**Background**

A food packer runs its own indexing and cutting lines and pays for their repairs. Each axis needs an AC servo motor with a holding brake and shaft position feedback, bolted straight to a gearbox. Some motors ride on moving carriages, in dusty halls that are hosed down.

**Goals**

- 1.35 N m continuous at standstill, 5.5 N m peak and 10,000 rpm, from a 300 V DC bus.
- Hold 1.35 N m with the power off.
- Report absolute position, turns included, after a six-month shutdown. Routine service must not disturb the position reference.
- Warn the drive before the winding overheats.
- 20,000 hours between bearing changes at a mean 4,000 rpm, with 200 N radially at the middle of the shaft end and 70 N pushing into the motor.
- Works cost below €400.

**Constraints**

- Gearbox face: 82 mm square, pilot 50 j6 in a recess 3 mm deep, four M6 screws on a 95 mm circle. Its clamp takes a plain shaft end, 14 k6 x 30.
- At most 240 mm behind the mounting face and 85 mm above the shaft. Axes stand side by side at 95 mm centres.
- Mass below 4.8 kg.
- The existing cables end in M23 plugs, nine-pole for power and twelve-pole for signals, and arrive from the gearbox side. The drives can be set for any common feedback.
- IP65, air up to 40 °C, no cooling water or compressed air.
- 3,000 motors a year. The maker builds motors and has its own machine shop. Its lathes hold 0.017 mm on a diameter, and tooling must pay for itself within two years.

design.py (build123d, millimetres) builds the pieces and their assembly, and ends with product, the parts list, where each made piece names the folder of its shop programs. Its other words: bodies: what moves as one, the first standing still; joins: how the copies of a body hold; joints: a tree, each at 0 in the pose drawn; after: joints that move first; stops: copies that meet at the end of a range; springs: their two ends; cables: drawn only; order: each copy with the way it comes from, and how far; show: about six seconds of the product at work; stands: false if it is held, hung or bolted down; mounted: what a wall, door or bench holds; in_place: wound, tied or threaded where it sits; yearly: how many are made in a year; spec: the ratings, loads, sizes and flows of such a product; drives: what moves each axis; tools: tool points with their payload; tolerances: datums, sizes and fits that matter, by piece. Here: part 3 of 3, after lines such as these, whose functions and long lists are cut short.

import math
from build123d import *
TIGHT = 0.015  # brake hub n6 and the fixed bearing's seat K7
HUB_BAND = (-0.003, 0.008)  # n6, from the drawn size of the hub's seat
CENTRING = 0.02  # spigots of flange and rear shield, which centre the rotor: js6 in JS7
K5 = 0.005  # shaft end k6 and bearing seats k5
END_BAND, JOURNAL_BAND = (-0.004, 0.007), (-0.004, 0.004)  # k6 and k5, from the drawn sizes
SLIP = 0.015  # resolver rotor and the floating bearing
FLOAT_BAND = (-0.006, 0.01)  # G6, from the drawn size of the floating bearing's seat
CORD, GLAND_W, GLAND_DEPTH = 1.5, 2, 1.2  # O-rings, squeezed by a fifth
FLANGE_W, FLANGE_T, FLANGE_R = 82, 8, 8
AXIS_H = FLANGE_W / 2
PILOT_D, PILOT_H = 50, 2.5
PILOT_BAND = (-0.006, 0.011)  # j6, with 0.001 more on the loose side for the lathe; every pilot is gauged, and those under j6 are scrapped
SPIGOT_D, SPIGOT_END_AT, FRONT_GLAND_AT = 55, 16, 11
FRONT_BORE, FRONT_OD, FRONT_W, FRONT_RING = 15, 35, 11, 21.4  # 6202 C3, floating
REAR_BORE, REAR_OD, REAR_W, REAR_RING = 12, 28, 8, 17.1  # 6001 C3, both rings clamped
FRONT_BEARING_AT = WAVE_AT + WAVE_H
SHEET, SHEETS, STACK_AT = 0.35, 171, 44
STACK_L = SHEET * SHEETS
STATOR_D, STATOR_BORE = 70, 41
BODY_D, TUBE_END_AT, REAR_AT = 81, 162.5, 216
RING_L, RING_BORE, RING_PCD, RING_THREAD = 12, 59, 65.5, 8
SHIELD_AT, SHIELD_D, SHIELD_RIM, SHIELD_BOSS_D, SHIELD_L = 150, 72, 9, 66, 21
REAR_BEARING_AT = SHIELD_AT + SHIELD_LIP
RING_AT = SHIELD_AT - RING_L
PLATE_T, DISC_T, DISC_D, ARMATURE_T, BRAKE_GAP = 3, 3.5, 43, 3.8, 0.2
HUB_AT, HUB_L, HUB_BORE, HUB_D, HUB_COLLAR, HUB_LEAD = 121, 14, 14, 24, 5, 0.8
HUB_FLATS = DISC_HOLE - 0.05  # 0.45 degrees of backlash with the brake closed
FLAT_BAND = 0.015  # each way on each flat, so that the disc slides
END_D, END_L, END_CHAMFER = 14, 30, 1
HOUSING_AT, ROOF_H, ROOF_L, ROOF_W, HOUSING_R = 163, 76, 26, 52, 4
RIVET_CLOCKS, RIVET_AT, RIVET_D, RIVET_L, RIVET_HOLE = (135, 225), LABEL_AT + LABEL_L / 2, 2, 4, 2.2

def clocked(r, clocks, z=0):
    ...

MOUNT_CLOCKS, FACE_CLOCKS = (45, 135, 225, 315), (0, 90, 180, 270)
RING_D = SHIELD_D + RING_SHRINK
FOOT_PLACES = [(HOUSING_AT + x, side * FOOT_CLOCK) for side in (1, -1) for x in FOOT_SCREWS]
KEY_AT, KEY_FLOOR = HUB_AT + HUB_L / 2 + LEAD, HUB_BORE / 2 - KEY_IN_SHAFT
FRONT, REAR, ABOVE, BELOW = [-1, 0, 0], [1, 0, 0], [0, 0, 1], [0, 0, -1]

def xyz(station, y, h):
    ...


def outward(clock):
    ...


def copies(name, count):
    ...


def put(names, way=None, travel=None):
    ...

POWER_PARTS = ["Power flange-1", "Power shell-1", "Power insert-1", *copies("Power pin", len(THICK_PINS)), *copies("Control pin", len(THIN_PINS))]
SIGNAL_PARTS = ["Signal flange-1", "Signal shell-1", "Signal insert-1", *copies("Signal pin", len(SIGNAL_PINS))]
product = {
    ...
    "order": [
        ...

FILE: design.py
        {"group": "end shield", "steps": [
            put("Flange-1"),
            put("Shaft seal-1", REAR, 25),
            put("Wave spring-1", REAR, 15),
            put("Front O-ring-1", REAR, 15),
        ]},
        put("@end shield", FRONT, 60),
        put(copies("Flange screw", 4), FRONT, 20),
        put("Rear O-ring-1", REAR, 35),
        put("Rear cover-1", REAR, 35),
        put(copies("Cover screw", 3), REAR, 55),
        # The leads have no contacts yet: they go up through window and gasket, and out through the power receptacle's bore as the housing comes down
        put("Housing gasket-1", ABOVE, 20),
        put("Connector housing-1", ABOVE, 30),
        *[put(name, outward(a), 15) for name, (_, a) in zip(copies("Foot screw", 4), FOOT_PLACES)],
        put("Frame lug-1", REAR, 50),  # through the open rear; its lead takes the same way out
        put("Frame washer-1", REAR, 50),
        put("Frame screw-1", REAR, 55),
        # In front of the housing the contacts are crimped on and clicked into the keyed insert; the slack folds into the housing as the receptacle goes home.
        # The signal receptacle comes with its harness, whose plug is fed through bore and window
        put(copies("Receptacle seal", 2), FRONT, 5),
        put(POWER_PARTS, FRONT, 30),
        put(SIGNAL_PARTS, FRONT, 30),
        put(copies("Receptacle screw", 8), FRONT, 40),
        put("Bearing spacer-1", REAR, 55),
        {"put": ["Resolver key-1"], "path": [[0, 0, 3], [35, 0, 0]]},
        put(["Resolver stator-1", "Resolver rotor-1"], REAR, 50),
        {"group": "counter magnet", "steps": [put("Magnet carrier-1"), put("Counter magnet-1", REAR, 5)]},
        put("@counter magnet", REAR, 25),
        put("Carrier screw-1", REAR, 30),
        put(copies("Synchro clamp", 3), REAR, 50),
        put(copies("Clamp screw", 3), REAR, 55),  # tightened once the resolver is turned to zero, with direct current in the winding
        put(copies("Standoff", 3), REAR, 55),
        {"group": "board", "steps": [put("Feedback board-1"), put(["Harness socket-1", "Resolver socket-1"], REAR, 5)]},
        put("@board", REAR, 20),
        put(copies("Board screw", 3), REAR, 20),
        {"put": ["Resolver plug-1"], "path": [[0, 0, -5], [20, 0, 0]]},
        {"put": ["Harness plug-1"], "path": [[0, 0, 5], [20, 0, 0]]},
        {"group": "lid", "steps": [put("End lid-1"), put("Rear O-ring-2", FRONT, 10)]},
        put("@lid", REAR, 10),
        *[put(list(seal), REAR, 10) for seal in zip(copies("Sealing ring", 4), copies("Sealing lip", 4))],
        put(copies("Lid screw", 4), REAR, 15),
        put("Hot-surface sign-1", REAR, 10),
        put("Rating plate-1", BELOW, 20),
        *[put(name, outward(a), 6) for name, a in zip(copies("Grooved pin", 2), RIVET_CLOCKS)],
    ],
    "show": [
        {"move": {"brake": BRAKE_GAP}, "seconds": 0.4},
        {"move": {"shaft": 90}, "seconds": 0.7},
        {"move": {"shaft": 180}, "seconds": 0.7},
        {"move": {"shaft": -180}, "seconds": 1.2},
        {"move": {"shaft": 1440}, "seconds": 2.6},
        {"move": {"brake": 0}, "seconds": 0.4},
    ],
    "tolerances": {
        "Shaft": {"features": [{"at": [(END_D + K5) / 2, 0, -END_L / 2], "size": list(END_BAND)},
                               {"at": [(FRONT_BORE + K5) / 2, 0, FRONT_BEARING_AT + FRONT_W / 2], "size": list(JOURNAL_BAND)},
                               {"at": [-(HUB_BORE + TIGHT) / 2, 0, KEY_AT], "size": list(HUB_BAND)},
                               {"at": [(REAR_BORE + K5) / 2, 0, REAR_BEARING_AT + REAR_W / 2], "size": list(JOURNAL_BAND)}]},
        "Flange": {"features": [{"at": [PILOT_D / 2, 0, -PILOT_H / 2], "size": list(PILOT_BAND)},
                                *[{"at": [(SPIGOT_D - CENTRING) / 2, 0, z], "size": "js6"} for z in (FRONT_GLAND_AT - 1, FRONT_GLAND_AT + GLAND_W + 1)],
                                {"at": [(FRONT_OD + SLIP) / 2, 0, FRONT_BEARING_AT + FRONT_W / 2], "size": list(FLOAT_BAND)}]},
        "Tube": {"features": [{"at": [d / 2, 0, z], "size": "JS7"} for d, z in ((SPIGOT_D, SPIGOT_END_AT), (STATOR_D, STACK_AT + STACK_L / 2), (SHIELD_D, RING_AT + RING_L / 2))]},
        "Rear shield": {"features": [{"at": [-(SHIELD_D - CENTRING) / 2, 0, SHIELD_RIM / 2], "size": "js6"}]},
        "Brake hub": {"features": [{"at": list(point), "place": FLAT_BAND} for point in clocked(HUB_FLATS / 2, MOUNT_CLOCKS, (HUB_COLLAR + HUB_L) / 2)]},
        "Shield ring": {"features": [{"at": [RING_D / 2, 0, RING_L / 2], "size": "js7"}]},
    },
    "stands": False,
    "mounted": ["Flange-1"],
    "spec": {
        "size": [END_L + REAR_AT, FLANGE_W, AXIS_H + ROOF_H],
        "grams": 4000,
        "volts": 300,
        "ip": 65,
        "mates": [["Flange-1", "PCD 95"]],
        "loads": [{"on": "Shaft-1", "newtons": 200, "way": BELOW, "at": xyz(-END_L / 2, 0, 0)},
                  {"on": "Shaft-1", "newtons": 70, "way": REAR, "at": xyz(-END_L, 0, 0)},
                  {"joint": "shaft", "newton_metres": 5.5}],
    },
}
